**What and for whom**
- A moxibustion therapy robot: a six-axis arm with a burner head on a wheeled cabinet.
- It takes over the long, smoky work of holding a lit moxa stick over a patient.
- Buyers are public hospitals that buy by tender. They ask for proof against standards, and for repairs on site with hand tools.
- 200 a year.

**Treatment**
- Burns a moxa stick 25 mm across and 50 mm long, with steady heat as it burns down.
- Patient on a bed 600 mm high, skin at about 800 mm. The burner reaches skin 550 mm in from the cart's side.
- Arm payload 5 kg at the burner's mouth, on top of the head. Each axis turns at 180°/s.
- The therapist runs it from a tablet that rests on the cart.

**Size and stability**
- Parked: no more than 1,100 x 530 mm on the floor. Passes a clear doorway of 800 mm however its wheels stand.
- No more than 100 kg.
- With the arm fully out to the side, it must not tip on a 5° floor, nor under a sideways push at its handles of 15 % of its weight (IEC 60601-1).

**Safety**
- Draws back by itself when the skin passes 43 °C.
- If the mains fails during a treatment, the burner lifts at least 150 mm.
- Emergency stop within the therapist's reach.
- A 12 mm finger cannot touch the burner from below or the side.
- Smoke is filtered on board. Ash never falls on the patient, and staff never reach in to the ember.

**Must fit**
- 220 V, 50 Hz, 5 A at most, through an IEC 60320 C14 inlet.
- Tool flange to ISO 9409-1-50-4-M6, so that other heads can follow.

**Environment**
- Indoors, on smooth floors, with fine ash and smoke about. Wiped down daily.

## Design

## What the bed asks of the arm

Skin lies at 800 mm and the burner's mouth hovers 43 mm above it. The mouth hangs 183 mm under the wrist's pitch axis, so that axis works at 1,026 mm. I put the shoulder at 1,074 mm and make the links 380 and 420 mm long. The wrist then reaches √(800² − 48²) = 799 mm. The burner stands 99 mm further out, 898 mm from the cart's middle. The base is 238 mm to a side, which leaves 660 mm of reach past it.

The worst static load is the arm level, with the head stretched out. I estimate 2.9 kg for the upper arm, 3.4 for the elbow, 1.8 for the forearm, 2.0 for the wrist and 1.6 for the head. Their moment about the shoulder is about 6 kg·m, or 59 N·m. The payload of 5 kg at 1.01 m adds 49 N·m.

## Four choices that shape the cart

| Question | Chosen | Rejected, and why |
|---|---|---|
| Standing firm | Two steel ballast plates, 24 kg, in the hollow of the base | Without them the cart weighs 56 kg and tips at (56 × 0.216 − 6) × 9.81 / 0.842 = 71 N, and it must bear 82 N. Widening it for the same margin makes it 540 mm wide, over the limit. Even on the swing-out feet asked for below, a cart without plates would bear only (61 × 0.31 − 11) × 9.81 / 0.842 = 92 N with the payload, against 90 N |
| Reduction | Hollow strain wave gears, 100 to 1 | Direct drive: 67 N·m takes 48 motors of 1.4 N·m. A planetary gear with 5′ of play moves the mouth 1.5 mm at 1 m |
| Steady heat | The stick stands on a mesh and sinks as it burns | Clamped at its top, the ember climbs 37 mm, from 61 to 98 mm off the skin. Heat falls to roughly (61/98)² = 39 % |
| Smoke | Filter and blower in the head | A hose through the joints has a 12 mm bore at best: 1.3 l/s runs at 11 m/s, with no room left for wires |

## Three modules, six like drives

Each module holds a pitch joint and a roll joint whose axes cross. One drive layout in three sizes serves all six, so a technician learns it once. It has a frameless 48 V motor, a strain wave gear with a crossed roller bearing, a spring-applied brake, two encoder rings and a drive board. At 180°/s the motor turns at about 3,000 rpm.

| Axis | Head alone | Plus 5 kg at the mouth | Gear, rated / peak | Brake × 100 |
|---|---|---|---|---|
| J2 | 59 N·m | 108 N·m | 67 / 157 N·m | 200 N·m |
| J3 | 21 | 52 | 40 / 82 | 90 |
| J5 | 2.7 | 13 | 7.8 / 28 | 30 |

J1 has J2's drive and carries the 108 N·m as tilt on its bearing. J4 has J3's drive and sees 13 N·m at most. J6 has J5's and sees about 6.4 N·m. At a gear efficiency of 0.7, J2's motor gives 0.84 N·m of its rated 1.4 with the head alone, and 1.54 with the payload. Treatment therefore runs within the ratings. The full payload is only a short lift until J2, J3 and J5 are stronger.

The structure is lightly stressed. At 157 N·m the upper arm's waist, about 60 x 68 mm with 4 mm walls, sees some 10 MPa; A356 yields at about 80 even as cast. The four M8 foot bolts stand 66 mm apart lengthwise and take 157 / (2 × 0.066) = 1.2 kN each, against a proof load of 21 kN at class 8.8.

## Keeping the cart on its wheels

Four twin-wheel castors have brakes and a direction lock. Locked lengthwise, the outer wheels stand 216 mm from the middle. At 80 kg, and with the handles 842 mm up, the cart bears (80 × 0.216 − 6) × 9.81 / 0.842 = 131 N. It must bear 118 N.

## A burner nobody touches

The stick's holder is a small weight that slides in the flue liner's web. A clip stops it with 13 mm of stick left. The head's body sits on magnets and lifts off with holder and stub, so no hand goes near the chamber. The stub may still glow, so the cart needs a fork that strips it off its spike.

The chamber hangs on three thin arms and ceramic spacers in a stream of room air. At 1.3 l/s, the ember's estimated 40 W warm that air by 40 / (0.0013 × 1.2 × 1,005) = 26 K.

Ash falls through the mesh onto a gauze cone on a sprung flap. Over the cart's hopper a solenoid knocks the flap open, and the ash drops into a cup that lifts out. A guard plate closes the nozzle's mouth. Above it, the nozzle's side notches leave 10.8 mm, less than a finger.

## Materials and processes at 200 a year

| Pieces | Material | Process | What it asks of the shape |
|---|---|---|---|
| Base, links, module housings | A356 | Sand cast, milled | Walls of 4 to 6 mm, draft, one core each |
| Frame | S235 | Sawn, laser cut, welded | Slots and loose holes where covers and tray meet it |
| Side and front covers | ABS V0 | Vacuum formed | Open at the back; windows cut afterwards |
| Top cover, chin, rear door | 5052-H32 | Laser cut, bent | Curves in one direction only |
| Tray, fan and inlet brackets | Galvanised DX51D | Laser cut, bent | Clinch nuts for small threads |
| Head body, module covers | PA12 | Powder printed | No tool to pay back at 200 |
| Handle and corner pockets | ABS | Moulded | One shape for both sides, so 400 of each |
| Pedestal, cradle, nozzle, motor cases | 6061-T6 | Turned, milled | Round registers |
| Motor shafts | 42CrMo4 | Turned, ground | Stepped to both sides |
| Burner and ash flap | 304 | Turned, laser cut, welded | Thin sections |

Gears, motors, brakes, castors, power supplies, fans, filters and sensors are bought.

## Power, stop and retreat

A 15 A fuse holds the arm to a steady 720 W. With the 150 W logic supply at full load and an efficiency of 0.9, the inlet takes 870 / 0.9 / 220 = 4.4 A.

There are two stop buttons: one on the cabinet, and one that comes in the box, on a 5 m lead with a plug for the rear door. Either drops two contactors in series. The brakes close and nothing moves under power. Retreat is a separate function, for hot skin, a hot flue, a stalled blower or a mains failure. In the last case a 24 V, 1.3 Ah battery lifts the burner 200 mm.

## Wires through turning joints

A 5 mm harness runs in three lengths through the hollow shafts of J1 to J5. Its largest plug, 10.2 x 5.2 mm, passes the 12 mm bore. Under J1 it hangs in a loop of 1.07 m, which twists 340° a metre at the end of the range. A slip ring at J6 frees the head's cable.

## Building and mending it

1. Build the six drives on the bench and screw two into each housing.
2. Bolt ballast, castors and the frame with its ash station to the base, then fit the top cover.
3. Bolt pedestal and shoulder on from under the deck while the frame is open.
4. Fit electrics and covers, then build the arm outward and thread the harness.
5. Fit the head, and close the modules, chin and rear door last.

For service, a cap pulls off each pitch hub and bares the link's screws. Each module cover has two screws. A drive comes out whole.

## Check against the brief

- **Reach 550 mm:** met, 660 mm.
- **Parked size:** met with the castors lengthwise, 970 x 477 mm over pedals and feet, against 1,100 x 530 mm.
- **Doorway of 800 mm:** met, 690 mm with all castors turned outward.
- **100 kg:** 80 kg by estimate; to be weighed.
- **Push of 15 %:** met by calculation in treatment, at the handles, 131 N against 118 N, with the castors locked lengthwise. Above 940 mm the same push tips the cart. Missed with the 5 kg payload fully out as well, 85 N against 125 N. The cart needs feet that swing out to 310 mm from its middle, with switches that keep the arm in until they are down. Their pivots, their locks and a place clear of the turning castors have to be worked out. With the payload it then bears the push up to (85 × 0.31 − 11) × 9.81 / 125 = 1.2 m.
- **5° floor:** met with the castors locked lengthwise. At full side reach, payload included, the centre of mass stays 86 mm inside the wheels. It lies about 0.6 m up by estimate, so the slope moves it 52 mm.
- **Payload 5 kg:** missed as a continuous load; J2, J3 and J5 hold it only within peak torque. They need gears rated for the table's loads, and J2 and J3 stronger motors; the added weight goes back into every load and tipping sum.
- **180°/s:** to be tested under load.
- **5 A:** met as a steady load, 4.4 A by calculation, only if the supplies' power factor is 0.88 or better; their data sheets have to show it. With the 48 V supply at its full 1,000 W, peaks would reach 5.8 A, so the arm controller limits the 48 V side to the fuse's 15 A. That keeps the peaks to the steady 4.4 A, which is to be tested, and may slow the loaded arm.
- **43 °C retreat and lift on mains failure:** to be tested.
- **Emergency stop:** met. For a therapist at the tablet it is on the cabinet's right side, about 200 mm from the tablet's middle. From the far side of the bed that one is out of reach, so the second button hangs there on its lead. Until it is plugged in, the arm gets no power.
- **Finger, smoke and ash:** the openings are under 12 mm; filter and ash trap are to be tested. Keeping staff off the ember is missed until the cart has the stub's fork.
- **Stick, flange, inlet, tablet rest:** met. The chamber's 28 mm bore takes the 25 mm stick, the flange has four M6 on a 50 mm circle, the inlet is a C14, and two stops 168 mm apart hold the tablet.
- **Steady heat, daily wiping:** to be tested; the breaks to drop ash, below, interrupt the heat.
- **Fine ash and smoke about:** not shown. The right cooling fan draws in unfiltered room air. It needs a filter mat behind its vent, and the cooling a test with it.
- **Repair with hand tools:** to be tested on the first cart.
- **Proof against standards:** none yet. A test house has to try the cart to IEC 60601-1, and settle how high its push applies.

The weak spots come from my own choices, and stay open:
- Castors left trailing inward bring the tipping line to 138 mm and the push to 59 N, and with the payload fully out the cart then tips on the 5° floor. So the direction lock is part of every set-up, until the swing-out feet take over.
- After an emergency stop the ember stays where it is until someone lifts off the head's body or raises the arm on the release button. A shutter that springs shut under it when the stop is pressed must shield the skin. Its latch, and a place clear of the ash flap and the sensors' view, have to be worked out; how warm it gets is to be tested. A foot that catches the second button's lead and pulls its plug stops the arm in the same way, so the lead is laid under the bed.
- The arm breaks off about every four minutes to drop its ash, which interrupts the steady heat. Either cone and gutter must hold a whole stick's ash, or the hospitals must agree to the breaks.
- J4 and J5 twist the same 0.51 m of harness. With J4 free to turn 360° either way they would add up to 510°, 1,000° a metre. I stop J4 at 180° in software, which still turns the wrist to every side. With both joints at the end of their ranges that leaves 330°, or 650° a metre, and it needs a life test.

The model that follows doesn't have the swing-out feet, the shutter, the stub's fork, the filter mat or the stronger gears and motors yet. They hold up its release. Of the second stop it shows only the socket; button and lead are bought and packed with each cart.

design.py (build123d, millimetres) builds the pieces and their assembly, and ends with product, the parts list, where each made piece names the folder of its shop programs. Part 1 of 5:

FILE: design.py
"""Mobile moxibustion robot: a six-axis arm with a burner head, on a wheeled cabinet."""

import math
from bisect import bisect
from collections import defaultdict
from functools import cache
from itertools import accumulate
from types import SimpleNamespace as Sizes

from build123d import *


# ---- Arm: axes and pose
J1_X, J2_Z, FOOT_TO_J2 = -35, 1074, 220
UPPER_ARM, FOREARM = 380, 420
Q1, Q2, Q3, Q5, Q6 = 7.5, 23, 86, 68, 217
DECK_Z = J2_Z - FOOT_TO_J2
SEAM_GAP, CAST_WALL, COVER_WALL, COVER_SLANT = 1, 4, 2.5, 30
COVER_SPIGOT = Sizes(d=6, h=2)
SCALLOP = Sizes(d=10, out=6, z=19, wall=2)  # the mouth of each screw's well notches the shoulder's dome
FIT, LEAD_IN = 0.04, 0.5  # play of a pilot in its bore; chamfer at its mouth

# ---- Joint modules. Each holds a pitch joint (short barrel, radius r) and a roll joint (long barrel, roll_r)
LARGE = Sizes(
    name="Large", r=61, roll_r=59, seam=82, roll_seam=129, back=86, crown=30, blend=16, split=32, groove=0,
    hub_r=59, cap_r=53, hub_end=169, cap_d=100, cap_t=9, cap_bore=94, hub_floor=8,
    gear=25, gear_d=110, ring=22, gear_l=34, spline_d=85, teeth_d=63.5, pcd=102, n=12, m=4, screw=35, out_pcd=77, out_m=5, out_screw=20,
    stator_d=85, stack=13, winding=5.5, rim=2.2, gap_d=63, rotor_bore=51, torque=1.4, phase_d=2, lead_hole=7, brake_d=84, brake_nm=2,
    rated=67, peak=157, gear_g=1310, motor_g=440, brake_g=450)
MEDIUM = Sizes(
    name="Medium", r=49.5, roll_r=48, seam=75, roll_seam=99, back=74, crown=24, blend=11, split=27, groove=12,
    hub_r=48, cap_r=43, hub_end=141, cap_d=81, cap_t=7, cap_bore=75, hub_floor=6,
    gear=20, gear_d=90, ring=19, gear_l=29, spline_d=70, teeth_d=50.8, pcd=84, n=12, m=3, screw=30, out_pcd=62, out_m=4, out_screw=16,
    stator_d=60, stack=13, winding=4.5, rim=1.8, gap_d=43, rotor_bore=33, torque=0.62, phase_d=1.4, lead_hole=5, brake_d=64, brake_nm=0.9,
    rated=40, peak=82, gear_g=810, motor_g=230, brake_g=240)
SMALL = Sizes(
    name="Small", r=40, roll_r=38, seam=68, roll_seam=95, back=64, crown=20, blend=14, split=25, groove=0,
    hub_r=40, cap_r=37, hub_end=121, cap_d=71, cap_t=6, cap_bore=63, hub_floor=6,
    gear=14, gear_d=70, ring=17, gear_l=24, spline_d=50, teeth_d=35.6, pcd=64, n=8, m=3, screw=30, out_pcd=44, out_m=3, out_screw=16,
    stator_d=50, stack=8, winding=4, rim=1.6, gap_d=35, rotor_bore=26, torque=0.25, phase_d=1.4, lead_hole=5, brake_d=54, brake_nm=0.3,
    rated=7.8, peak=28, gear_g=410, motor_g=110, brake_g=150)
JOINT_SIZES = (LARGE, MEDIUM, SMALL)

# ---- Drive, alike in all joints: z = 0 is the gear's seat, +z the output
RATIO, OUT_SCREWS = 100, 8
FLANGE_T, PILOT_H, PLATE_T, REGISTER_H = 3, 1.5, 4, 3
JOURNAL, SHAFT_END, SHAFT_BORE, SHAFT_COLLAR = 17, 16, 14, 19.5
BEARING_D, BEARING_W, BEARING_Z = 26, 5, -4  # 6803
# Each bearing lies between a collar and a shoulder, and takes the gear's thrust one way; the shim is picked for 0.05 of end play at most
BEARING_SEAT, SHIM_T = BEARING_D + 0.02, 0.4
SEAL_W, SEAL_RIM = 3, 3
STACK_Z, CASE_WALL, CASE_FLOOR, SEAT_RING = -13.5, 3, 6.5, 14
BRAKE_T, BOARD_RISE, BOARD_T = 12, 8, 1.6
DRIVE_BOARD_D, DRIVE_BOARD_HOLE, DRIVE_BOARD_PCD, ENCODER_R = 55, 15, 46, 13
TUBE_D, TUBE_BORE, TUBE_MOUTH = 13, 12, Sizes(d=19, h=2)  # the harness's XT30 plug, 10.2 x 5.2, passes the bore
# The press closes the bush's bore by 0.06, and by 0.17 in the board's smallest hole: the largest tube then keeps 0.08 of play
BUSH, HARNESS_GRIP = Sizes(flange_d=16.6, flange_t=2, play=0.3, tight=0.06, barb=0.3), Sizes(t=3, squeeze=0.6)
SLIP_RING = Sizes(d=11.8, l=20, drum=8, stub_d=5.2, stub_l=4)
BRAKE_WALL, BRAKE_GAP, LEAD_WAY = 1.5, 0.5, Sizes(l=20, w=7)  # the wall stands between the brake's disc and the motor's leads
PIN_D, PIN_FIT, PIN_SEAT, STACK_PIN = 3, 3.03, 4, Sizes(l=16, proud=3, hole=3.2)
BRAKE_ANGLES, BOARD_ANGLES, LEAD_ANGLE, BRAKE_LEAD_ANGLE = (60, 180, 300), (90, 210, 330), 145, 28
BOARD_LEAD_R, BOARD_NOTCHES = 26, ((LEAD_ANGLE, 6), (BRAKE_LEAD_ANGLE, 4))  # the leads pass the board's rim in these notches
for s in JOINT_SIZES:
    s.case_d = s.stator_d + 2 * CASE_WALL
    s.plate_d, s.register_d, s.pilot_d = s.spline_d + 2, round(s.teeth_d + 2.4), s.spline_d + 2
    s.stack_end = STACK_Z - s.stack
    s.floor_z = s.stack_end - s.winding - 1.5
    s.case_end = s.floor_z - CASE_FLOOR
    s.brake_end = s.case_end - BRAKE_T
    s.board_z = s.brake_end - BOARD_RISE
    s.tube_end, s.out_z = s.board_z - 1, s.gear_l + PLATE_T
    s.lead_r, s.brake_pcd = (s.stator_d - s.lead_hole) / 2 - 1.5, s.brake_d - 8
    s.lead_edge = s.lead_r - s.lead_hole / 2
    s.disc_d = 2 * (s.lead_edge - BRAKE_WALL - BRAKE_GAP)
    s.sunk = 2 * FLANGE_T + s.ring + s.m + 1  # a pitch drive's seat lies this deep in its barrel
    s.pitch_z = s.seam - s.sunk + 2 * FLANGE_T  # from the module's centre to each gear's seat
    s.roll_z = s.roll_seam + 2 * FLANGE_T
    s.hub_seat = s.pitch_z + s.out_z

# ---- Links: rows of (place along the link, outer face, inner face, half width, fullness)
UPPER_ARM_ROWS = [(0, -163, -87, 53.5, 4), (30, -164, -88, 51, 4), (70, -164, -92, 45, 4), (140, -162, -97, 38, 4), (225, -155, -95, 34, 4),
                  (300, -144, -86, 35, 4), (345, -138, -80, 39.5, 4), (380, -136, -79, 43, 4)]
FOREARM_ROWS = [(104, -45, 0, 30, 2.3), (128, -55, -8, 39, 2.7), (155, -65, -21, 40, 3.2), (186, -76, -40, 37, 3.5), (250, -95, -59, 30, 3.5),
                (330, -111, -73, 28, 3.5), (385, -116, -73, 32.5, 3.5), (420, -117, -72, 36, 3.5)]
HUB_HOLE, CAP_SPIGOT, CAP_CORD, CAP_GROOVE = 30, 7, 2, (-4.7, -2)
ROOT_END, ROOT_EDGE, ROOT_MOUTH, ROOT_HOLE = 186, 9, 73, 48
FOOT_D, FOOT_T, FOOT_PCD, PEDESTAL_ROOM = 146, 12, 132, 96
FOOT_BOLT_ANGLES, FOOT_FIT, FOOT_SLOT, FOOT_SEAT = (60, 120, 240, 300), 6.03, 8, 8
TOOL_D, TOOL_T, TOOL_PCD, TOOL_RECESS, TOOL_RECESS_H = 63, 9, 50, 31.5, 4  # ISO 9409-1-50-4-M6

# ---- Head: z = 0 is the cradle's top, the burner stands on the z axis, J6 lies at -x
HEAD_OFFSET, HEAD_DROP = 99, 116
CRADLE_T, CRADLE_R, CRADLE_NOSE, CRADLE_NOSE_W, CRADLE_RIM, CRADLE_BORE = 25, 51, 59, 56, 5, 46
CRADLE_EDGE, RIM_EDGE = 3, 1.5
HEAD_R, HEAD_H, HEAD_WALL, HEAD_PANEL, HEAD_FLOOR, LID_T = 47, 70, 2.5, 1.5, 5, 3
PANEL, CHEEK = Sizes(x=21, z=4, corner=10, seam=1.2, seam_depth=0.6), Sizes(x=-8, proud=0.6)
GRIP_END, GRIP_W, GRIP_Z, GRIP_POCKET, GRIP_WEB, GRIP_EDGE = 62, 30, 10, (8, 52), 8, 2
SLIT_W, SLIT_H, SLIT_Z, SLIT_ANGLE = 5, 46, 30, 84
NOZZLE_D, NOZZLE_H, NOZZLE_WALL, NOZZLE_WEB, NOTCH_W, NOTCH_H, NOTCHES, NOTCH_START = 76, 42, 3, 30, 15, 15, 6, 45
HEAD_PCD, FLUE_D, FLUE_THROAT, RECESS_H = 64, 42, Sizes(d=38, h=4), 12
SENSORS = {"Distance sensor": (153, 9), "Laser pointer": (207, 6), "Skin thermometer": (180, 9)}  # angle and diameter
PLUG_WAY = Sizes(r=31, depth=21.5, ds={9: 7, 6: 5})  # by the can's diameter: for JST SH plugs of 5 x 2.8 and 3 x 2.8
SENSOR_R, SENSOR_TILT, SENSOR_L, SLEEVE_T, SLEEVE_SQUEEZE = 27.5, 25, 8, 0.5, 0.11  # the three meet on the skin, 43 under the mouth
CHAMBER_D, CHAMBER_BORE, CHAMBER_TOP, CHAMBER_END, AIR_HOLES = 30, 28, -5, -49, Sizes(n=12, d=3, z=-42)
HANGER, SPACER = Sizes(t=1.5, hub=35, arm=7), Sizes(d=7, h=3)
MESH_T, MESH_PITCH, SPARK_T, MESH_CAP = 0.6, 8, 0.4, Sizes(d=33, socket=4, lip=1.5, bore=27)
TRAP = Sizes(z=-52, pcd=60, arm=4, pad=7, seat=9, relief=2, ring=34)  # the top of the flap's bracket, its arms and their seats in the nozzle
ASH_COLLAR, SCREEN = Sizes(d=33, wall=1, h=8), Sizes(t=0.2, cone=20, tip=1)
FLAP_TURN, HINGE_R, HINGE_Z = -60, 21.5, -57
FLAP = Sizes(t=0.8, w=9.6, ear=6, neck=5.2, tail=9.5, stop=7, window=SCREEN.cone, bar=0.8)
FLAP_SPRING = Sizes(wire=0.5, d=5, l=5.5, leg=5)
GUARD = Sizes(d=69, t=1.5, drop=10, bore=41, bay_r=22, bay_w=11, notch=(24.5, 22), knock_r=29, knock_d=5)
STICK_D, STICK_L, HOLDER_D, HOLDER_T, SPIKE_D, SPIKE_L, STEM_D = 25, 50, 14, 1.5, 3, 11, 8
HOLDER_TRAVEL, HOLDER_CLIP = 37, Sizes(groove=6, d=12, t=0.7, play=0.1, land=1.2)  # DIN 6799 size 6
FLUE_LINER = Sizes(d=74, wall=2, spigot=3, web=(3.5, 5.5), guide=8.5, pcd=48, holes=6, hole=18)
HOLD_R, MAGNET, KEY_ANGLE, KEY_SEAT = 42, Sizes(d=6, h=3), 155, 8
CONTACTS, FAN_SOCKET = Sizes(angle=205, d=7, h=5), Sizes(angle=188, size=(4, 10, 7))
THERMISTOR = Sizes(at=(25, 3), d=3, l=14, lug=(5, 4, 10), lead_r=34.3)
FILTER_D, FILTER_Z, FILTER_H, FILTER_RIM, FILTER_WELL, GASKET_T, GASKET_SQUEEZE = 76, 22, 25, 4, 20, 5, 1.6
BAY_X, BAY_L, BAY_W, BAY_DEPTH, HEAD_BOARD, HEAD_BOARD_PITCH = -52, 24, 60, 11, (22, 56), 48
HEAD_FAN = Sizes(at=(-3, 3), d=48, t=15, inlet=32, outlet=20, ears=57, hole=4.3, plate=2)  # a 50 x 15 radial blower
COOLING_FAN = Sizes(side=120, t=25, pitch=105, hole=4.3, hub=42, flange=4)

# ---- Base and castors
CASTOR_X, CASTOR_Y, CASTOR_H, CASTOR_TRAIL, CASTOR_STEM, CASTOR_NECK = 331, 191, 152, 53, 12, 48
WHEEL_D, WHEEL_W, WHEEL_SPAN, TYRE_T = 125, 14, 64, 3
BASE_L, BASE_W, BASE_TOP, BASE_FLAT, BASE_TIP, BASE_EDGE = 590, 300, 210, 245, (440, 177), 7
LEG_W, LEG_PAST, LEG_CORNER, LEG_BLEND, BASE_DRAFT = 98, 39, 36, 60, 1.5
BASE_WALL, BASE_RIM, RIB_Z, BOSS_D, PAD_H = 5, 6, 180, 28, 2
RIB_XS, RIB_FORK, RIB_T, RIB_ROOT = (-132, 0, 132), 210, 4, 3
BASE_BOLTS = [(x, y) for x in RIB_XS[::2] for y in (-70, 70)]
FRAME_DOWELS, DOWEL_SEAT = [(x + 10, y) for x, y in BASE_BOLTS[::3]], 8.5
BALLAST = (500, 260, 12)

# ---- Cabinet
CAB_L, CAB_W, CAB_R, CAB_TOP, CAB_BOTTOM, CAB_EDGE, SKIN, COVER_DRAFT = 436, 270, 35, 917, 211, 8, 3.6, 2
BAND_Y, PANEL_GAP = CAB_W / 2 - CAB_R, 0.5  # the side covers end at BAND_Y
CONSOLE_X, CONSOLE_R, NOSE_TIP, CHIN, CHIN_R, THROAT_R = -200, 80, (-384, 851), (-356, 760), 80, 25
BULGE_X, BULGE_R, BULGE_Z, BULGE_SHOULDER = 195, 99, 669, (3, 9)
DOOR_X, DOOR_Z = -153, (225, 724)
TOP_T, SHEET_T = 3, 2
HANDLE = Sizes(x=-241, z=842, angle=24, l=122, w=48, r=20, depth=23)
CORNER = Sizes(x=111, z=858, h=41, r=17, back=60, wall=1.6)
LINER_WALL, LINER_RIM, LINER_PROUD, LINER_DRAFT = 2.5, 7, 1.5, 2
LIGHT, LED_ARC = Sizes(z=857, h=31, w=172, r=11), 110
INSERT = Sizes(z=287, l=164, h=52, depth=9)
STOP_X, STOP_Z, STOP_HOLE = -136, 876, 16.2
STOP_SOCKET = (-75, 560)  # in the rear door, for the lead of the second stop
VENT = Sizes(x=59, z=283, pitch=7.5, columns=21, blind=(5, 16), bands=((4.5, 13), (4, 3), (3.5, 3), (3, 3), (2.5, 4), (2, 4)))  # bands: hole size and rows, upward
COLLAR_D, COLLAR_TOP_D, COLLAR_H, ARM_HOLE = 158, 140, 10, 148
PEG_AT, PEG_D, PEG_H, PEG_FOOT, TOP_LIP = 148, 8, 25, 11, 24  # the tablet's two stops, down the console from its top corner
HOPPER_D, HOPPER_H, HOPPER_BORE, HOPPER_HOLE, HOPPER_PAD, HOPPER_TURN = 164, 4, 123, 158, 2.5, 45
KNOCKER_R, KNOCKER_STROKE, KNOCK, HOPPER_KEY = 69, 20, 14.5, 6  # the plunger meets the tail of the burner's flap after KNOCK
FINGER_T, FINGER_ARC, FINGER_BARB = 1.2, 7, 0.6  # the collar's snaps

# ---- Frame and what it carries
TUBE, TUBE_T = 25, 2
POST_XS, POST_Y, CROSS_XS = (-133.5, 163.5), 112, (-105, 45)
FLOOR_Z, FLOOR_T, FLOOR_XS, FLOOR_W = BASE_TOP + PAD_H, 10, (-200, 185), 252
DECK_T = 12
FLOOR_TOP, CROSS_Z = FLOOR_Z + FLOOR_T, DECK_Z - DECK_T - TUBE / 2
RAIL_Z, INNER_Y = CROSS_Z - TUBE, POST_Y - TUBE / 2
POST_L = RAIL_Z - TUBE / 2 - FLOOR_TOP
STRIP_W, STRIP_T, REAR_STRIP_ZS, FRONT_STRIP_ZS, DOOR_SCREW_Y, BLOCK_Y = 30, 5, (330, 680), (360, 530), 70, 86
PAD, PAD_ZS, BLOCK, TAB_L = 20, (270, 750), 20, 40
BRACKET_T, BAR, BAR_SCREW_Y, CHIN_BAR_X, HANDLE_SCREW = 3, 12, 84, -270, 30
TOP_POSTS, DECK_HOLE = [(x, y) for x in (-84, 24) for y in (-86, 86)], 40
TRAY_XS, TRAY_Y, TRAY_FLANGE, TRAY_SCREW_XS, BEND_R = (-118, 92), 40, 26, (-85, 60), 2
TRAY_GAP, TRAY_ADJUST, TRAY_ACCESS = 4, 3, 16  # room under the rail; what its slots add to a hole; over the arm's bolts
FAN_Y, FAN_Z, SPEAKER_Z, FAN_BRACKET, FOOT_SCREW, FAN_LEAD = 98, 345, 455, (130, 268), 45, (-45, 424)
INLET_Z, INLET_BRACKET, INLET_FOOT = 268, (70, 128), 50
SWITCH = Sizes(z=322, side=42, deep=50, poles=(44, 31, 18), bush=22, hole=22.3, key=3.2, key_end=13, door=34)  # hole and keyway to IEC 60947-5-1
SHELF_Z, SHELF_T, SHELF_REAR = 788, 4, 98
WELL_D, WELL_T, WELL_OUTLET, CUP_D, CUP_H, SPUN_T = 182, 1.5, 25, 96, 66, 0.8
ASH_FILTER, EXHAUST = Sizes(d=96, h=18, rib=4, spigot=5), Sizes(x=150, d=20, wall=1.5, end=200, socket=15)
FUNNEL_D, FUNNEL_FOOT, FUNNEL_HOLE, FUNNEL_H, FUNNEL_RIM = 118, 70, 46, 55, 130
WELL_SCREWS, BULGE_SCREWS, WELL_LEAD = [(-45, -30), (-45, 30)], [(52, -15), (52, 15)], (-35, 60)
BULGE_BRACKET = Sizes(x=42, w=70, t=12)
BATTERY, BUTTONS = Sizes(at=(60, -35), size=(130, 52, 110), screws=146), {"Reset button": (-25, 630), "Release button": (25, 630)}
LED_TAIL = 85
FAN_GROMMET, WELL_GROMMET = Sizes(hole=12, bore=8, panel=SHEET_T, flange=2), Sizes(hole=14, bore=10, panel=WELL_T, flange=1.8)
# Units on the tray: middle (x, z), size (along x, along z, off the tray), spacing of the four M4 threads in the back
UNITS = {"Drive supply": ((-65, 353), (105, 218, 63), (70, 150)), "Logic supply": ((42, 324), (97, 159, 30), (77, 117)),
         "Host computer": ((-54, 655), (126, 108, 45), (100, 75)), "Backup unit": ((42, 452), (97, 70, 30), (77, 44)),
         "Arm controller": ((-30, 750), (170, 62, 40), (140, 40))}
DIN_X, DIN_Z, DIN_L, DIN_PITCH = -13, 545, 208, 184
DIN_UNITS = {"Safety relay": (-103, (22.5, 90, 100)), "Drive contactor": (-73, (36, 85, 66)), "Second contactor": (-36.5, (36, 85, 66)),
             "Brake chopper": (-0.5, (35, 86, 60)), "Terminal block": (53, (70, 52, 44))}
BLOCK_PLUGS = {"arm": (-14, 6), "cart": (21, 4)}  # place on the terminal block, and ways
CART_BOARD, CART_BOARD_AT, CART_BOARD_PITCH, EARTH_AT = (70, 80), (52, 660), (62, 72), (-60, 484)
FLOOR_EARTHS, BRACKET_EARTH, DOOR_EARTH, CHIN_EARTH_X, TOP_EARTH = [(-188, y) for y in (-55, -75, 55)], (-225, 790), (-75, 290), -252, 60
CLIP, CLIP_Y = Sizes(d=5, w=10, t=1.2, screw=10.5, end=15.5), -38

# ---- Standard fasteners: coarse pitch, clearance hole, cap head diameter, key size
PITCH = {3: 0.5, 4: 0.7, 5: 0.8, 6: 1, 8: 1.25, 12: 1.75}
CLEAR = {3: 3.4, 4: 4.5, 5: 5.5, 6: 6.6, 8: 9}
LOOSE = {4: 5, 5: 6.5}  # where a cover meets the welded frame
NUTS, CLINCH_NUTS = {4: (7, 3.2, 5)}, {3: (4.2, 6.3, 1.5), 4: (5.4, 7.9, 2)}  # flats, height, height with insert; shank, body, height
RIVET_NUT = Sizes(hole=6, head=6.9, rim=0.5, l=10, thread=4.5)
CAP_HEAD, CAP_KEY, LOW_KEY = {3: 5.5, 4: 7, 5: 8.5, 6: 10, 8: 13}, {3: 2.5, 4: 3, 5: 4, 6: 5, 8: 6}, {3: 2, 4: 2.5, 5: 3, 6: 4}
STANDOFFS = ((3, 8, 6, 5.5), (3, 10, 6, 5.5), (4, 60, 8, 7), (5, 70, 8, 8))  # thread, length, stud, across flats
UP, DOWN = (Align.CENTER, Align.CENTER, Align.MIN), (Align.CENTER, Align.CENTER, Align.MAX)


# ---------------------------------------------------------------- Sculpted bodies

def section(x, y0, y1, w, n, slope):
    """The outline across X at x: y0 to y1 deep, w to each side. n: 2 an ellipse, 4 full. Both halves lean in from the parting by slope."""
    y, half, edges = (y0 + y1) / 2, (y1 - y0) / 2, []
    for high in (w, -w):
        lean = slope * w
        turns = [k * math.pi / 400 for k in range(401)]
        rise = [abs(math.sin(t)) ** (2 / n) if 0 < k < 400 else 0 for k, t in enumerate(turns)]
        fine = [Vector(x, y + (half - lean * r) * math.copysign(abs(math.cos(t)) ** (2 / n), math.cos(t)), high * r) for t, r in zip(turns, rise)]
        run = [0, *accumulate((b - a).length for a, b in zip(fine, fine[1:]))]
        spots = [(bisect(run, far := run[-1] * k / 12) - 1, far) for k in range(1, 12)]
        points = [fine[0], *(fine[i] + (fine[i + 1] - fine[i]) * ((far - run[i]) / (run[i + 1] - run[i])) for i, far in spots), fine[-1]]
        ways = [Vector(0, -lean, way * high).normalized() * (run[-1] / 12) for way in (1, -1)]
        edges.append(Edge.make_spline(points, ways, parameters=list(range(13)), scale=False))
    return Wire(edges)


def even(rows, count=20):
    """Rows at even steps, on curves that pass through the given ones and never overshoot them."""
    steps = [b[0] - a[0] for a, b in zip(rows, rows[1:])]
    rates = [[(v - u) / h for u, v in zip(a, b)] for a, b, h in zip(rows, rows[1:], steps)]
    slopes = [rates[0], *([2 * p * q / (p + q) if p * q > 0 else 0 for p, q in zip(a, b)] for a, b in zip(rates, rates[1:])), rates[-1]]
    out = []
    for i in range(count):
        far, k = i * sum(steps) / (count - 1), 0
        while k < len(steps) - 1 and far > steps[k]:
            far, k = far - steps[k], k + 1
        t, h = far / steps[k], steps[k]
        out.append([(1 + 2 * t) * (1 - t) ** 2 * a + t * (1 - t) ** 2 * h * p + t * t * (3 - 2 * t) * b + t * t * (t - 1) * h * q
                    for a, b, p, q in zip(rows[k], rows[k + 1], slopes[k], slopes[k + 1])])
    return out


def limb(rows, wall=0, draft=2):
    """A link's limb, lofted along z and parted at x = 0; with wall, the room inside it."""
    along = Plane(origin=(0, 0, 0), x_dir=(0, 0, 1), z_dir=(-1, 0, 0))
    return Solid.make_loft([along * section(x, y0 + wall, y1 - wall, w - wall, n, math.tan(math.radians(draft))) for x, y0, y1, w, n in even(rows)])


# ---------------------------------------------------------------- Turned profiles and holes

def polar(r, angle, z=0):
    return (r * math.cos(math.radians(angle)), r * math.sin(math.radians(angle)), z)


def circle_of(pcd, count, z=0, start=0):
    return [polar(pcd / 2, start + 360 * k / count, z) for k in range(count)]


def broken(points):
    """A profile of (diameter, z) or (diameter, z, chamfer), with its chamfers worked in."""
    out = []
    for k, (d, z, *edge) in enumerate(points):
        for other in (points[k - 1], points[(k + 1) % len(points)]) if edge else ():
            far = math.hypot((other[0] - d) / 2, other[1] - z)
            out.append((d + (other[0] - d) * edge[0] / far, z + (other[1] - z) * edge[0] / far))
        if not edge:
            out.append((d, z))
    return out


def half_section(points):
    """The face in the XZ plane that a profile of (diameter, z) encloses."""
    return Face(Wire.make_polygon([(d / 2, 0, z) for d, z in broken(points)]))


def round_body(points):
    return Solid.revolve(half_section(points), 360, Axis.Z)


def ring(outer, inner, z0, z1):
    return [(inner, z0), (outer, z0), (outer, z1), (inner, z1)]


def drilled(at, along, d, depth, **more):
    """A drilled hole, depth deep at its full diameter; more: tap and tap_depth, ream, countersink, counterbore."""
    return Sizes(**{"at": tuple(at), "along": tuple(along), "d": d, "depth": depth, "tap": 0, "tap_depth": 0, "ream": 0, "countersink": 0, "counterbore": None, **more})


def tapped(at, along, m, depth, **more):
    return drilled(at, along, round(m - PITCH[m], 1), depth + 2 * PITCH[m], tap=m, tap_depth=depth, **more)


def tapped_through(at, along, m, thickness):
    return tapped(at, along, m, thickness + 2.5 * PITCH[m])


def reamed(at, along, d, depth, **more):
    return drilled(at, along, round(d - 0.2, 1), depth + 1, ream=d, tap_depth=depth, **more)


def dowel_seat(at):
    return drilled(at, ZM, 5.8, DOWEL_SEAT + 0.1, ream=6, tap_depth=DOWEL_SEAT)


def hole_shapes(holes):
    shapes = []
    for h in holes:
        wide = h.tap or h.ream or h.d
        mouth = [(wide, 0)]
        if h.countersink:
            mouth = [(h.countersink, 0), (wide, (h.countersink - wide) / 2)]
        if h.counterbore:
            mouth = [(h.counterbore[0], 0), h.counterbore, (wide, h.counterbore[1])]
        step = [(wide, h.tap_depth), (h.d, h.tap_depth)] if wide != h.d else []
        points = [(0, -0.5), (mouth[0][0], -0.5), *mouth[not h.countersink:], *step, (h.d, h.depth), (0, h.depth + 0.3 * h.d)]
        shapes.append(Plane(h.at, z_dir=h.along) * round_body(points))
    return shapes


def turned(points, holes=()):
    """A piece turned about z to a profile, then drilled."""
    section_face, drills = half_section(points), hole_shapes(holes)
    with BuildPart() as piece:
        revolve(section_face, Axis.Z)
        if drills:
            add(drills, mode=Mode.SUBTRACT)
    return piece.part


def nearest(items, *point):
    return min(items, key=lambda item: (item.center() - Vector(*point)).length)


TO_PITCH, TO_ROLL = Rot(90, 0, 0), Rot(180, 0, 0)  # turn +z onto a module's pitch output (-y) and roll output (-z)
ZP, ZM, XP, XM, YP, YM = (0, 0, 1), (0, 0, -1), (1, 0, 0), (-1, 0, 0), (0, 1, 0), (0, -1, 0)


def carried(frame, holes):
    """Holes given in a frame, in the coordinates round it."""
    spot = lambda p: (frame * Pos(*p)).position
    return [Sizes(**{**vars(h), "at": tuple(spot(h.at)), "along": tuple(spot(h.along) - frame.position)}) for h in holes]


# ---------------------------------------------------------------- Drive: made pieces

def gear_bolts(s, z=0):
    return circle_of(s.pcd, s.n, z, 180 / s.n)


def output_bolts(s, z=0):
    return circle_of(s.out_pcd, OUT_SCREWS, z, 180 / OUT_SCREWS)


def stack_pins(s, z=0):
    """Two spring pins hold case, shield and gear together; unevenly spaced, they let the drive into its housing one way only."""
    return [polar(s.pcd / 2, angle, z) for angle in (0, 180 - 360 / s.n)]


def output_pin(s, z=0, side=1):
    """The dowel that clocks output plate and link to the gear."""
    return (0, side * s.out_pcd / 2, z)


def flange_holes(s, z, along, d, depth):
    return [*[drilled(at, along, d, depth) for at in gear_bolts(s, z)], *[drilled(at, along, PIN_D, depth) for at in stack_pins(s, z)]]


def motor_case_profile(s):
    bore, rear, seat = s.stator_d + 0.05, s.stator_d - 2, s.floor_z - BEARING_W - SHIM_T  # the stator is bonded against the step
    return [(bore, -FLANGE_T, LEAD_IN), (s.gear_d, -FLANGE_T, 0.3), (s.gear_d, -2 * FLANGE_T, 0.3), (s.case_d - FIT, -2 * FLANGE_T), (s.case_d - FIT, s.case_end, 1),
            (BEARING_D - 2.5, s.case_end), (BEARING_D - 2.5, seat), (BEARING_SEAT, seat), (BEARING_SEAT, s.floor_z, LEAD_IN), (rear, s.floor_z), (rear, s.stack_end), (bore, s.stack_end)]


def motor_case_holes(s):
    return [*flange_holes(s, -FLANGE_T, ZM, CLEAR[s.m], FLANGE_T + 0.5),
            *[drilled(polar(s.brake_pcd / 2, a, s.case_end), ZP, 2.5, CASE_FLOOR - 1.2, tap=3, tap_depth=CASE_FLOOR - 2) for a in BRAKE_ANGLES],
            drilled(polar(s.lead_r, LEAD_ANGLE, s.case_end), ZP, s.lead_hole, CASE_FLOOR + 0.3)]  # the motor's leads leave here


@cache
def make_motor_case(size):
    s = SIZE[size]
    return turned(motor_case_profile(s), motor_case_holes(s))


def end_shield_profile(s):
    seal, end, pilot = JOURNAL + 2 * SEAL_RIM, BEARING_Z - BEARING_W, -FLANGE_T - 2.5
    return [(seal, PILOT_H, LEAD_IN), (s.pilot_d - FIT, PILOT_H, LEAD_IN), (s.pilot_d - FIT, 0), (s.gear_d, 0, 0.3), (s.gear_d, -FLANGE_T, 0.3),
            (s.stator_d + 0.05 - FIT, -FLANGE_T), (s.stator_d + 0.05 - FIT, pilot, LEAD_IN), (BEARING_D + 6, pilot), (BEARING_D + 6, end, 0.3),
            (BEARING_SEAT, end, LEAD_IN), (BEARING_SEAT, BEARING_Z), (seal, BEARING_Z)]


def end_shield_holes(s):
    return flange_holes(s, 0, ZM, CLEAR[s.m], FLANGE_T + 0.5)


@cache
def make_end_shield(size):
    s = SIZE[size]
    return turned(end_shield_profile(s), end_shield_holes(s))


def motor_shaft_profile(s, stock=0):
    """stock is left on the journals, the two press seats and the seal tracks for grinding."""
    end, journal, rotor, edge = SHAFT_END + 0.03 + stock, JOURNAL + 0.01 + stock, s.rotor_bore - 0.03, 0.4 + stock / 2
    front, cam, collar, rear = s.gear_l - 0.5, s.gear_l - 14, BEARING_Z - BEARING_W, s.brake_end - 2.5
    return [(SHAFT_BORE, front), (end, front, edge), (end, cam), (journal, cam), (journal, collar), (SHAFT_COLLAR, collar), (SHAFT_COLLAR, collar - 1),
            (rotor + 3, collar - 1), (rotor + 3, STACK_Z + 2), (rotor, STACK_Z + 2), (rotor, s.stack_end - 2, LEAD_IN), (SHAFT_COLLAR, s.stack_end - 2),
            (SHAFT_COLLAR, s.floor_z), (journal, s.floor_z), (journal, s.case_end - 0.5), (end, s.case_end - 0.5), (end, rear, edge), (SHAFT_BORE, rear)]


@cache
def make_motor_shaft(size):
    return turned(motor_shaft_profile(SIZE[size]))


def output_plate_profile(s, tool=False):
    """Closes the gear, holds its inner seal and the cable tube, which is bonded against a flared lip. At J6 it is the tool flange."""
    seal, low = SHAFT_END + 2 * SEAL_RIM, s.gear_l - REGISTER_H
    d, top = (TOOL_D - FIT, s.gear_l + TOOL_T) if tool else (s.plate_d - 2 * FIT, s.out_z)
    bore, mouth = TUBE_D + 0.05, top - TOOL_RECESS_H if tool else top + TUBE_MOUTH.h
    face = [(TOOL_RECESS, mouth), (TOOL_RECESS, top, LEAD_IN)] if tool else [(TUBE_MOUTH.d, mouth, 0.3), (TUBE_MOUTH.d, top)]
    return [(TUBE_BORE, mouth, 0.7 * (mouth - s.out_z)), *face, (d, top, LEAD_IN), (d, s.gear_l, 0.3), (s.register_d - FIT, s.gear_l), (s.register_d - FIT, low, LEAD_IN),
            (seal, low, LEAD_IN), (seal, s.gear_l), (bore, s.gear_l, 0.3), (bore, s.out_z), (TUBE_BORE, s.out_z)]


def output_plate_holes(s):
    return [*[drilled(at, ZM, CLEAR[s.out_m], PLATE_T + 0.5) for at in output_bolts(s, s.out_z)], reamed(output_pin(s, s.out_z), ZM, PIN_FIT, PLATE_T + 1)]


@cache
def make_output_plate(size):
    s = SIZE[size]
    return turned(output_plate_profile(s), output_plate_holes(s))


def tool_flange_holes():
    top = SMALL.gear_l + TOOL_T
    return [*[drilled(at, ZM, CLEAR[3], TOOL_T + 0.5, counterbore=(6, 3.5)) for at in output_bolts(SMALL, top)],
            *[tapped_through(at, ZM, 6, TOOL_T) for at in circle_of(TOOL_PCD, 4, top, 45)], reamed(polar(TOOL_PCD / 2, 180, top), ZM, 6, 5),
            reamed(output_pin(SMALL, top), ZM, PIN_FIT, TOOL_T + 1)]


ACCESS_D, ACCESS_SPOTS = 6.5, circle_of(SMALL.pcd, SMALL.n, SMALL.gear_l, 15)  # notches in the rim, through which the gear's screws go in


def make_tool_flange():
    blank = turned(output_plate_profile(SMALL, tool=True), tool_flange_holes())
    with BuildPart() as flange:
        add(blank)
        with Locations(*ACCESS_SPOTS):
            Cylinder(ACCESS_D / 2, TOOL_T, align=UP, mode=Mode.SUBTRACT)
    return flange.part


@cache
def make_cable_tube(size):
    s = SIZE[size]
    return turned(ring(TUBE_D, TUBE_BORE, s.tube_end, s.out_z))


def tube_bush_profile(grooved=True):
    """The cable tube's rear bearing, beside the read head; the board's screws are tightened with the tube in it. z = 0 on the board's underside."""
    body, barb, bore, top = DRIVE_BOARD_HOLE + BUSH.tight, DRIVE_BOARD_HOLE + BUSH.barb, TUBE_D + BUSH.play, BOARD_T + HARNESS_GRIP.t
    seat = [(barb, BOARD_T), (body, BOARD_T), (body, 0)] if grooved else [(barb, 0)]
    return [(TUBE_BORE, top, LEAD_IN), (barb, top, LEAD_IN), *seat, (BUSH.flange_d, 0), (BUSH.flange_d, -BUSH.flange_t), (bore, -BUSH.flange_t, 0.3), (bore, BOARD_T), (TUBE_BORE, BOARD_T)]


def make_tube_bush():
    return turned(tube_bush_profile())


def make_harness_grip():
    """Slit, and pushed into the bush round the threaded harness: it keeps pull and twist from the plugs, and the harness off the tube."""
    return turned(ring(TUBE_BORE + HARNESS_GRIP.squeeze, HARNESS_D, 0, HARNESS_GRIP.t))


def make_drive_board():
    with BuildPart() as board:
        with BuildSketch():
            Circle(DRIVE_BOARD_D / 2)
            Circle(DRIVE_BOARD_HOLE / 2, mode=Mode.SUBTRACT)
            with Locations(*[polar(DRIVE_BOARD_PCD / 2, -a) for a in BOARD_ANGLES]):
                Circle(1.6, mode=Mode.SUBTRACT)
            for angle, width in BOARD_NOTCHES:
                with Locations(Rot(0, 0, -angle) * Pos(BOARD_LEAD_R - 1.2, 0)):
                    RectangleRounded(6, width, 1, align=(Align.MIN, Align.CENTER), mode=Mode.SUBTRACT)
        extrude(amount=BOARD_T)
    return board.part


# ---------------------------------------------------------------- Drive: bought units

SIZE = {s.name: s for s in JOINT_SIZES}


@cache
def make_flexspline(size):
    s = SIZE[size]
    cup, top = s.teeth_d, s.gear_l - REGISTER_H - 1
    return turned([(s.pilot_d, 0), (s.gear_d, 0), (s.gear_d, 3), (cup, 3), (cup, top), (cup - 1.6, top), (cup - 1.6, 2), (s.pilot_d, 2)],
                  flange_holes(s, 0, ZP, s.m + 0.5, 4))


@cache
def make_roller_outer_ring(size):
    s = SIZE[size]
    race, mid = s.spline_d + 5, (s.ring + 3) / 2
    return turned([(race, 3), (s.gear_d, 3), (s.gear_d, s.ring, 0.5), (race, s.ring), (race, mid + 2), (race + 4, mid), (race, mid - 2)],
                  flange_holes(s, 3, ZP, s.m + 0.5, s.ring))


@cache
def make_roller_inner_ring(size):
    s = SIZE[size]
    race, mid = s.spline_d + 4.9, (s.ring + 3) / 2
    return turned([(s.teeth_d + 3, 4), (race, 4), (race, mid - 2), (race + 4, mid), (race, mid + 2), (race, s.ring + 0.5), (s.teeth_d + 3, s.ring + 0.5)])


@cache
def make_circular_spline(size):
    s = SIZE[size]
    step = s.gear_l - REGISTER_H - 0.5
    with BuildPart() as spline:
        revolve(half_section([(s.teeth_d + 0.1, s.ring + 0.5), (s.spline_d, s.ring + 0.5), (s.spline_d, s.gear_l, 0.3), (s.register_d, s.gear_l), (s.register_d, step), (s.teeth_d + 0.1, step)]), Axis.Z)
        with Locations(*output_bolts(s, s.gear_l)):
            Hole(s.out_m / 2)
        with Locations(output_pin(s, s.gear_l)):
            Hole(PIN_D / 2, PIN_SEAT)
    return spline.part


@cache
def make_wave_generator(size):
    s = SIZE[size]
    low, high, d = s.gear_l - 14, s.gear_l - REGISTER_H - 1, s.teeth_d - 1.7
    return turned([(SHAFT_END, low), (SHAFT_END + 7, low), (SHAFT_END + 7, low + 3), (d, low + 3, 0.5), (d, high, 0.5), (SHAFT_END, high)])


@cache
def make_stator(size):
    s = SIZE[size]
    with BuildPart() as stack:
        revolve(half_section(ring(s.stator_d, s.gap_d, s.stack_end, STACK_Z)), Axis.Z)
        with Locations((0, 0, s.stack_end)), PolarLocations(s.gap_d / 2, 18):
            Box(2.4, 1.2, s.stack, align=UP, mode=Mode.SUBTRACT)  # slot mouths
    return stack.part


@cache
def make_windings(size):
    s = SIZE[size]
    outer, inner = s.stator_d - 2 * s.rim, s.gap_d + 2.6
    with BuildPart() as windings:
        for z, way in ((STACK_Z, 1), (s.stack_end, -1)):
            revolve(half_section([(inner, z), (outer, z), (outer, z + way * s.winding, 1.2), (inner, z + way * s.winding, 1.2)]), Axis.Z)
    return windings.part


@cache
def make_rotor(size):
    s = SIZE[size]
    with BuildPart() as rotor:
        revolve(half_section(ring(s.gap_d - 1.2, s.rotor_bore, s.stack_end - 2, STACK_Z + 2)), Axis.Z)
        with Locations((0, 0, s.stack_end - 2)), PolarLocations(s.gap_d / 2 - 0.6, 20):
            Box(4, 0.5, s.stack + 4, align=UP, mode=Mode.SUBTRACT)  # between the magnets
    return rotor.part


@cache
def make_brake(size):
    """Coil body, armature and plate; its springs clamp the disc when the coil is off."""
    s = SIZE[size]
    top, room = s.case_end, s.disc_d + 2 * BRAKE_GAP
    with BuildPart() as brake:
        revolve(half_section([(22, top), (s.brake_d, top), (s.brake_d, s.brake_end, 0.5), (22, s.brake_end), (22, top - 4.1), (room, top - 4.1), (room, top - 1.9), (22, top - 1.9)]), Axis.Z)
        with Locations(Plane.XY.offset(s.brake_end).rotated((180, 0, 0))):
            with Locations(*[polar(s.brake_pcd / 2, -a) for a in BRAKE_ANGLES]):
                CounterBoreHole(1.7, 3, 3.5)
            with Locations(*[polar(DRIVE_BOARD_PCD / 2, -a) for a in BOARD_ANGLES]):
                Hole(1.5, 7)
        with Locations(Rot(0, 0, LEAD_ANGLE) * Pos(s.lead_edge + LEAD_WAY.l / 2, 0, s.brake_end)):
            Box(LEAD_WAY.l, LEAD_WAY.w, BRAKE_T, align=UP, mode=Mode.SUBTRACT)  # way for the motor's leads
    return brake.part


@cache
def make_brake_disc(size):
    s = SIZE[size]
    top, disc = s.case_end, s.disc_d
    return turned([(SHAFT_END, top - 0.5), (21, top - 0.5), (21, top - 2), (disc, top - 2), (disc, top - 4), (21, top - 4), (21, top - 8), (SHAFT_END, top - 8)])


def make_motor_encoder_ring():
    """z = 0 at the brake's back."""
    return turned([(SHAFT_END + 0.06, -0.5), (34, -0.5), (34, -5.5), (26, -5.5), (26, -2.5), (SHAFT_END + 0.06, -2.5)])


def make_output_encoder_ring():
    """Tells in which of its turns the motor stands, 3.6 degrees of the joint each; the motor's ring gives the fine angle."""
    return turned(ring(24, TUBE_D + 0.04, -5.5, -3))


def make_encoder_head():
    with BuildPart() as head:
        with Locations((ENCODER_R, 0, -BOARD_RISE)):
            Box(9, 8, 2, align=UP)
    return head.part


def make_slip_ring_case():
    """Bonded into the rear end of J6's cable tube, flush with it at z = 0."""
    s = SLIP_RING
    bore, room = s.stub_d + 0.1, s.drum + 0.1
    return turned([(bore, 0), (s.d, 0, 0.3), (s.d, s.l, LEAD_IN), (0, s.l), (0, s.l - 1.9), (room, s.l - 1.9), (room, 1.9), (bore, 1.9)])


def make_slip_ring_rotor():
    """The harness grip holds its stub."""
    s = SLIP_RING
    return turned([(0, -s.stub_l), (s.stub_d, -s.stub_l, 0.3), (s.stub_d, 2), (s.drum, 2), (s.drum, s.l - 2), (0, s.l - 2)])


def make_bearing_inner():
    return turned([(JOURNAL, 0, 0.3), (19.9, 0), (19.9, BEARING_W), (JOURNAL, BEARING_W, 0.3)])


def make_bearing_outer():
    return turned([(20, 0.4), (23, 0.4), (23, 0), (BEARING_D, 0, 0.3), (BEARING_D, BEARING_W, 0.3), (23, BEARING_W), (23, BEARING_W - 0.4), (20, BEARING_W - 0.4)])


def make_bearing_shim():
    return turned(ring(BEARING_D - 0.2, BEARING_D - 3, 0, SHIM_T))


def make_lip_seal(shaft):
    """As free: the rubber is 0.2 over its bore, the lip 0.4 under the shaft."""
    outer, lip = shaft + 2 * SEAL_RIM + 0.2, shaft - 0.4
    return turned([(shaft + 2, 0), (outer, 0), (outer, SEAL_W), (outer - 2, SEAL_W), (outer - 2, 1), (shaft + 2.6, 1), (shaft + 1.6, 2.4), (lip, 2.2), (lip, 1.8)])


# ---------------------------------------------------------------- Module housings: pitch output towards -y, roll output towards -z

@cache
def module_skin(size, wall=0):
    """The T-shaped outside of a module; with wall, the room in it."""
    s = SIZE[size]
    with BuildPart() as tee:
        Cylinder(s.r - wall, 4 * s.back, rotation=(90, 0, 90))
        Cylinder(s.roll_r - wall, s.roll_seam, rotation=(180, 0, 90), align=UP)
        fillet([e for e in tee.edges() if e.geom_type not in (GeomType.LINE, GeomType.CIRCLE)], s.blend + wall)
    with BuildPart() as bounds:
        with BuildSketch():
            with BuildLine():
                line = Polyline((s.r - wall + 0.5, s.back - s.crown), (s.r - wall + 0.5, -s.seam), (0, -s.seam), (0, s.back - wall), (s.r - s.crown, s.back - wall - 1.5))
                RadiusArc(line @ 1, line @ 0, s.crown - wall + 1.5)
            make_face()
        revolve(axis=Axis.Y)
        with BuildSketch(Plane.YZ):
            low, side = -s.roll_seam - 1, s.roll_r + s.blend + 2
            Polygon((-s.seam, low), (side, low), (side, -s.r + 8), (s.back - s.crown - 6, 0), (-s.seam, 0), align=None)
        extrude(amount=s.r + 5, both=True)
    with BuildPart() as skin:
        add(tee.part)
        add(bounds.part, mode=Mode.INTERSECT)
    return skin.part


def split_plane(s):
    """The slanted face between housing and cover; its z points into the cover."""
    return Plane((0, s.split, 0), x_dir=(1, 0, 0), z_dir=(0, math.cos(math.radians(COVER_SLANT)), math.sin(math.radians(COVER_SLANT))))


def cover_screws(s):
    """In the split plane, whose y runs downward."""
    return [(way * (s.r - 7 - 0.02 * s.r), 0.22 * s.r, 0) for way in (-1, 1)]


def pitch_seat_profile(s, stock=0):
    """What is cored and bored along the pitch axis."""
    seat, mouth, bore = s.seam - s.sunk + stock, s.gear_d + 0.4 - 2 * stock, s.case_d - 2 * stock
    end = s.seam - s.sunk - SEAT_RING - 1
    if stock:
        return [(0, end), (bore, end), (bore, seat), (mouth, seat), (mouth, s.seam), (0, s.seam)]
    return [(0, end), (bore, end), (bore, seat, LEAD_IN), (mouth, seat), (mouth, s.seam, LEAD_IN), (mouth + 2, s.seam), (mouth + 2, s.seam + 1), (0, s.seam + 1)]


def roll_seat_profile(s, stock=0):
    bore, end = s.case_d - 2 * stock, s.roll_seam - SEAT_RING - 1
    if stock:
        return ring(bore, 0, end, s.roll_seam)
    return [(0, end), (bore, end), (bore, s.roll_seam, LEAD_IN), (bore + 2, s.roll_seam), (bore + 2, s.roll_seam + 1), (0, s.roll_seam + 1)]

@cache
def module_room(size):
    """The cored room, less the two seat rings and the bosses of the cover's screws."""
    s = SIZE[size]
    room, seat = module_skin(size, CAST_WALL), s.seam - s.sunk
    rings = [TO_PITCH * round_body(ring(2 * s.r - 2, 0, seat - SEAT_RING, s.seam + 1)), TO_ROLL * round_body(ring(2 * s.r, 0, s.roll_seam - SEAT_RING, s.roll_seam + 1))]
    bosses = [split_plane(s) * Pos(at) * round_body([(0, -16), (5, -15), (9.5, -11), (9.5, 6), (0, 6)]) for at in cover_screws(s)]
    with BuildPart() as cored:
        add(room)
        add(rings + bosses, mode=Mode.SUBTRACT)
    return cored.part


def housing_holes(s):
    """Threads and pin holes of the pitch seat and the roll seat, and the cover's threads."""
    deep = s.screw - s.ring - 2 * FLANGE_T + 1.5
    seat = lambda z: [*[tapped(at, ZM, s.m, deep) for at in gear_bolts(s, z)], *[drilled(at, ZM, STACK_PIN.hole, STACK_PIN.proud + 1) for at in stack_pins(s, z)]]
    return (carried(TO_PITCH * Rot(0, 0, 180), seat(s.seam - s.sunk)), carried(TO_ROLL, seat(s.roll_seam)),
            carried(split_plane(s).location, [tapped(at, ZM, 3, 9, counterbore=(COVER_SPIGOT.d, COVER_SPIGOT.h)) for at in cover_screws(s)]))


def make_housing(size):
    s = SIZE[size]
    skin, room = module_skin(size), module_room(size)
    seats = [TO_PITCH * round_body(pitch_seat_profile(s)), TO_ROLL * round_body(roll_seat_profile(s))]
    holes = hole_shapes([h for face in housing_holes(s) for h in face])
    with BuildPart() as housing:
        add(skin)
        add(room, mode=Mode.SUBTRACT)
        split(bisect_by=split_plane(s), keep=Keep.BOTTOM)
        add(seats, mode=Mode.SUBTRACT)
        add(holes, mode=Mode.SUBTRACT)
        if s.groove:  # the second seam beside the elbow
            add(TO_PITCH * round_body(ring(2 * s.r + 1, 2 * s.r - 2, s.seam - s.groove, s.seam - s.groove + 1)), mode=Mode.SUBTRACT)
    return housing.part


COVER_LUG = 4


def make_module_cover(size):
    s = SIZE[size]
    skin, room, face = module_skin(size), module_skin(size, COVER_WALL), split_plane(s)
    scallops = [(x + math.copysign(SCALLOP.out, x), y) for x, y, _ in cover_screws(s) if s is LARGE]
    with BuildPart() as hollow:
        add(room)
        with Locations(face), Locations(*cover_screws(s)):
            Cylinder(5, s.back, align=UP, mode=Mode.SUBTRACT)
        for at in scallops:
            with Locations(face), Locations(at):
                Cylinder(SCALLOP.d / 2 + SCALLOP.wall, s.back, align=UP, mode=Mode.SUBTRACT)
    with BuildPart() as cover:
        add(skin)
        add(hollow.part, mode=Mode.SUBTRACT)
        split(bisect_by=face, keep=Keep.TOP)
        with Locations(face), Locations(*cover_screws(s)):
            Cylinder(COVER_SPIGOT.d / 2 - 0.15, COVER_SPIGOT.h - 0.4, align=DOWN)  # locates the cover
            Cylinder(CLEAR[3] / 2, 2 * COVER_LUG, mode=Mode.SUBTRACT)
            with Locations((0, 0, COVER_LUG)):
                Cylinder(3.2, s.back, align=UP, mode=Mode.SUBTRACT)
        for at in scallops:
            with Locations(face), Locations((*at, SCALLOP.z)):
                Cylinder(SCALLOP.d / 2, s.back, align=UP, mode=Mode.SUBTRACT)
    return cover.part


# ---------------------------------------------------------------- Links: along +z, hubs towards -y

def hub_d(s, z):
    """A hub's outside diameter, z from the module's centre."""
    near = s.seam + SEAM_GAP
    return 2 * (s.hub_r + (s.cap_r - s.hub_r) * (z - near) / (s.hub_end - near))


def hub_skin(s):
    return TO_PITCH * round_body([(0, s.seam + SEAM_GAP), (2 * s.hub_r, s.seam + SEAM_GAP), (2 * s.cap_r, s.hub_end), (0, s.hub_end)])


def hub_room(s):
    floor, lip = s.hub_seat + s.hub_floor, s.hub_end - CAP_SPIGOT - 1
    return TO_PITCH * round_body([(0, floor), (hub_d(s, floor) - 2 * CAST_WALL - 1, floor, 1.5), (hub_d(s, lip) - 2 * CAST_WALL - 1, lip), (0, lip)])


def hub_ends(s):
    """The floor and the cap's lip, which the limb's room leaves whole."""
    return [TO_PITCH * round_body(ring(2 * s.hub_r + 2, 0, s.seam, s.hub_seat + s.hub_floor + 2)), TO_PITCH * round_body(ring(2 * s.cap_r, 0, s.hub_end - CAP_SPIGOT - 3, s.hub_end))]


def hub_bores(s):
    """The recess that centres on the output plate, the cable hole and the cap's seat."""
    near, floor, lip = s.seam + SEAM_GAP, s.hub_seat + s.hub_floor, s.hub_end - CAP_SPIGOT - 2
    return [TO_PITCH * round_body([(0, near - 1), (s.plate_d + 2, near - 1), (s.plate_d + 2, near), (s.plate_d, near, LEAD_IN), (s.plate_d, s.hub_seat), (HUB_HOLE, s.hub_seat), (HUB_HOLE, floor + 1), (0, floor + 1)]),
            TO_PITCH * round_body([(0, lip), (s.cap_bore, lip), (s.cap_bore, s.hub_end, LEAD_IN), (s.cap_bore + 2, s.hub_end), (s.cap_bore + 2, s.hub_end + 1), (0, s.hub_end + 1)])]


def link_holes(s, z, side=1):
    """Through the floor by which a link is screwed and dowelled to a joint's output."""
    return [*[drilled(at, ZP, CLEAR[s.out_m], s.hub_floor + 2.5) for at in output_bolts(s, z)], reamed(output_pin(s, z, side), ZP, PIN_FIT, s.hub_floor + 1.5)]


def hub_holes(s, z):
    return carried(Pos(0, 0, z) * TO_PITCH, link_holes(s, s.hub_seat))


UPPER_ARM_HUBS, FOREARM_HUBS = ((LARGE, 0), (MEDIUM, UPPER_ARM)), ((SMALL, FOREARM),)


@cache
def upper_arm_skin():
    shapes = [limb(UPPER_ARM_ROWS), *[Pos(0, 0, z) * hub_skin(s) for s, z in UPPER_ARM_HUBS]]
    with BuildPart() as skin:
        add(shapes)
    return skin.part


def link_room(rows, hubs):
    with BuildPart() as room:
        add(limb(rows, CAST_WALL))
        add([Pos(0, 0, z) * end for s, z in hubs for end in hub_ends(s)], mode=Mode.SUBTRACT)
        add([Pos(0, 0, z) * hub_room(s) for s, z in hubs])
    return room.part


@cache
def upper_arm_room():
    return link_room(UPPER_ARM_ROWS, UPPER_ARM_HUBS)


def make_upper_arm():
    skin, room = upper_arm_skin(), upper_arm_room()
    with BuildPart() as link:
        add(skin)
        add(room, mode=Mode.SUBTRACT)
        for s, z in UPPER_ARM_HUBS:
            add([Pos(0, 0, z) * bore for bore in hub_bores(s)], mode=Mode.SUBTRACT)
            add(hole_shapes(hub_holes(s, z)), mode=Mode.SUBTRACT)
    return link.part


def skirt(s):
    """Where a roll joint's next link begins, how wide and far it clears the gear, and where it seats; from the module's centre."""
    return Sizes(start=s.roll_seam + SEAM_GAP, bore=s.gear_d + 1.2, step=s.roll_z + s.ring + s.m + 2, seat=s.roll_z + s.out_z, floor=s.roll_z + s.out_z + s.hub_floor)


ROOT = skirt(MEDIUM)
ROOT_CAP_SCREWS = circle_of(MEDIUM.out_pcd, 2, ROOT.floor, 0)


@cache
def forearm_skin():
    with BuildPart() as root:
        with BuildSketch(Plane.XZ) as half:
            Polygon((0, ROOT.start), (MEDIUM.roll_r, ROOT.start), (MEDIUM.roll_r, ROOT_END - 1), (0, ROOT_END + 3), align=None)
            fillet(nearest(half.vertices(), MEDIUM.roll_r, ROOT_END), ROOT_EDGE)
        revolve(axis=Axis.Z)
    shapes = [limb(FOREARM_ROWS), root.part.rotate(Axis.Z, 90), Pos(0, 0, FOREARM) * hub_skin(SMALL)]
    with BuildPart() as skin:
        add(shapes)
    return skin.part


@cache
def forearm_room():
    inside, lip = 2 * (MEDIUM.roll_r - CAST_WALL), ROOT_END - CAST_WALL - 1
    limb_room = link_room(FOREARM_ROWS, FOREARM_HUBS)
    with BuildPart() as room:
        add(limb_room)
        split(bisect_by=Plane.XY.offset(ROOT.floor + 3), keep=Keep.TOP)
        add(round_body([(0, ROOT.floor), (inside, ROOT.floor, 1.5), (inside, lip, 4), (ROOT_MOUTH, lip), (ROOT_MOUTH, ROOT_END + 4), (0, ROOT_END + 4)]).rotate(Axis.Z, 90))
    return room.part


def root_holes():
    return [*link_holes(MEDIUM, ROOT.seat, -1), *[tapped_through((x, y, ROOT.seat), ZP, 3, MEDIUM.hub_floor) for x, y, _ in ROOT_CAP_SCREWS]]


def make_forearm():
    skin, room, plate = forearm_skin(), forearm_room(), MEDIUM.plate_d
    socket = [(0, ROOT.start - 1), (ROOT.bore, ROOT.start - 1), (ROOT.bore, ROOT.step), (plate, ROOT.step, LEAD_IN), (plate, ROOT.seat), (ROOT_HOLE, ROOT.seat), (ROOT_HOLE, ROOT.floor + 1), (0, ROOT.floor + 1)]
    with BuildPart() as link:
        add(skin)
        add(room, mode=Mode.SUBTRACT)
        add([round_body(socket), *[Pos(0, 0, FOREARM) * bore for bore in hub_bores(SMALL)]], mode=Mode.SUBTRACT)
        add(hole_shapes(root_holes() + hub_holes(SMALL, FOREARM)), mode=Mode.SUBTRACT)
    return link.part


def make_root_cap():
    """Closes the forearm's root over the J4 screws; two posts reach down to the floor."""
    d = ROOT_MOUTH - 0.8
    with BuildPart() as cap:
        revolve(half_section([(0, ROOT_END - 3), (d, ROOT_END - 3), (d, ROOT_END, 0.6), (0, ROOT_END)]), Axis.Z)
        with Locations(*ROOT_CAP_SCREWS):
            Cylinder(4.6, ROOT_END - 1 - ROOT.floor, align=UP)
            Cylinder(CLEAR[3] / 2, COVER_LUG, align=UP, mode=Mode.SUBTRACT)
            with Locations((0, 0, COVER_LUG)):
                Cylinder(3.1, ROOT_END - ROOT.floor, align=UP, mode=Mode.SUBTRACT)
    return cap.part


def blue_cap(s):
    return Sizes(spigot=s.cap_bore - 0.2, groove=s.cap_bore - 1.5 * CAP_CORD, bore=s.cap_bore - 8, floor=s.cap_t - 3, edge=s.cap_t - 3)


def blue_cap_profile(s, grooved=True):
    c, (low, high) = blue_cap(s), CAP_GROOVE
    groove = [(c.spigot, high), (c.groove, high), (c.groove, low), (c.spigot, low)] if grooved else []
    return [(0, s.cap_t), (s.cap_d, s.cap_t), (s.cap_d, 0), (c.spigot, 0), *groove, (c.spigot, -CAP_SPIGOT, 0.8), (c.bore, -CAP_SPIGOT), (c.bore, c.floor), (0, c.floor)]


def make_blue_cap(size):
    """z = 0 on the hub's end; an O-ring, squeezed by a quarter, holds the spigot in the hub."""
    s = SIZE[size]
    with BuildPart() as cap:
        revolve(half_section(blue_cap_profile(s)), Axis.Z)
        fillet(cap.edges().filter_by(GeomType.CIRCLE).sort_by(Axis.Z)[-1], blue_cap(s).edge)
    return cap.part


def make_cap_ring(size):
    with BuildPart() as o_ring:
        Torus((blue_cap(SIZE[size]).groove + CAP_CORD) / 2, CAP_CORD / 2)
    return o_ring.part


def pedestal_profile():
    """z = 0 on the deck."""
    k, z = skirt(LARGE), lambda down: FOOT_TO_J2 - down
    d = 2 * LARGE.roll_r
    return [(k.bore, z(k.start), LEAD_IN), (d, z(k.start), LEAD_IN), (d, FOOT_T), (FOOT_D, FOOT_T, 1), (FOOT_D, 0, LEAD_IN), (PEDESTAL_ROOM, 0, 1), (PEDESTAL_ROOM, z(k.floor)),
            (HUB_HOLE, z(k.floor), LEAD_IN), (HUB_HOLE, z(k.seat)), (LARGE.plate_d, z(k.seat)), (LARGE.plate_d, z(k.step), LEAD_IN), (k.bore, z(k.step))]


FOOT_BOLTS, FOOT_DOWELS = [polar(FOOT_PCD / 2, a) for a in FOOT_BOLT_ANGLES], circle_of(FOOT_PCD, 2, 0, 90)


def pedestal_holes():
    return [*[tapped_through(at, ZP, 8, FOOT_T) for at in FOOT_BOLTS], reamed(FOOT_DOWELS[0], ZP, FOOT_FIT, FOOT_SEAT, countersink=8),
            *link_holes(LARGE, FOOT_TO_J2 - skirt(LARGE).floor, -1)]


def foot_slot():
    """The second dowel only clocks the foot, so the pitch of the two is free."""
    return (Pos(FOOT_DOWELS[1]) * SlotOverall(FOOT_SLOT, FOOT_FIT, rotation=90)).face()
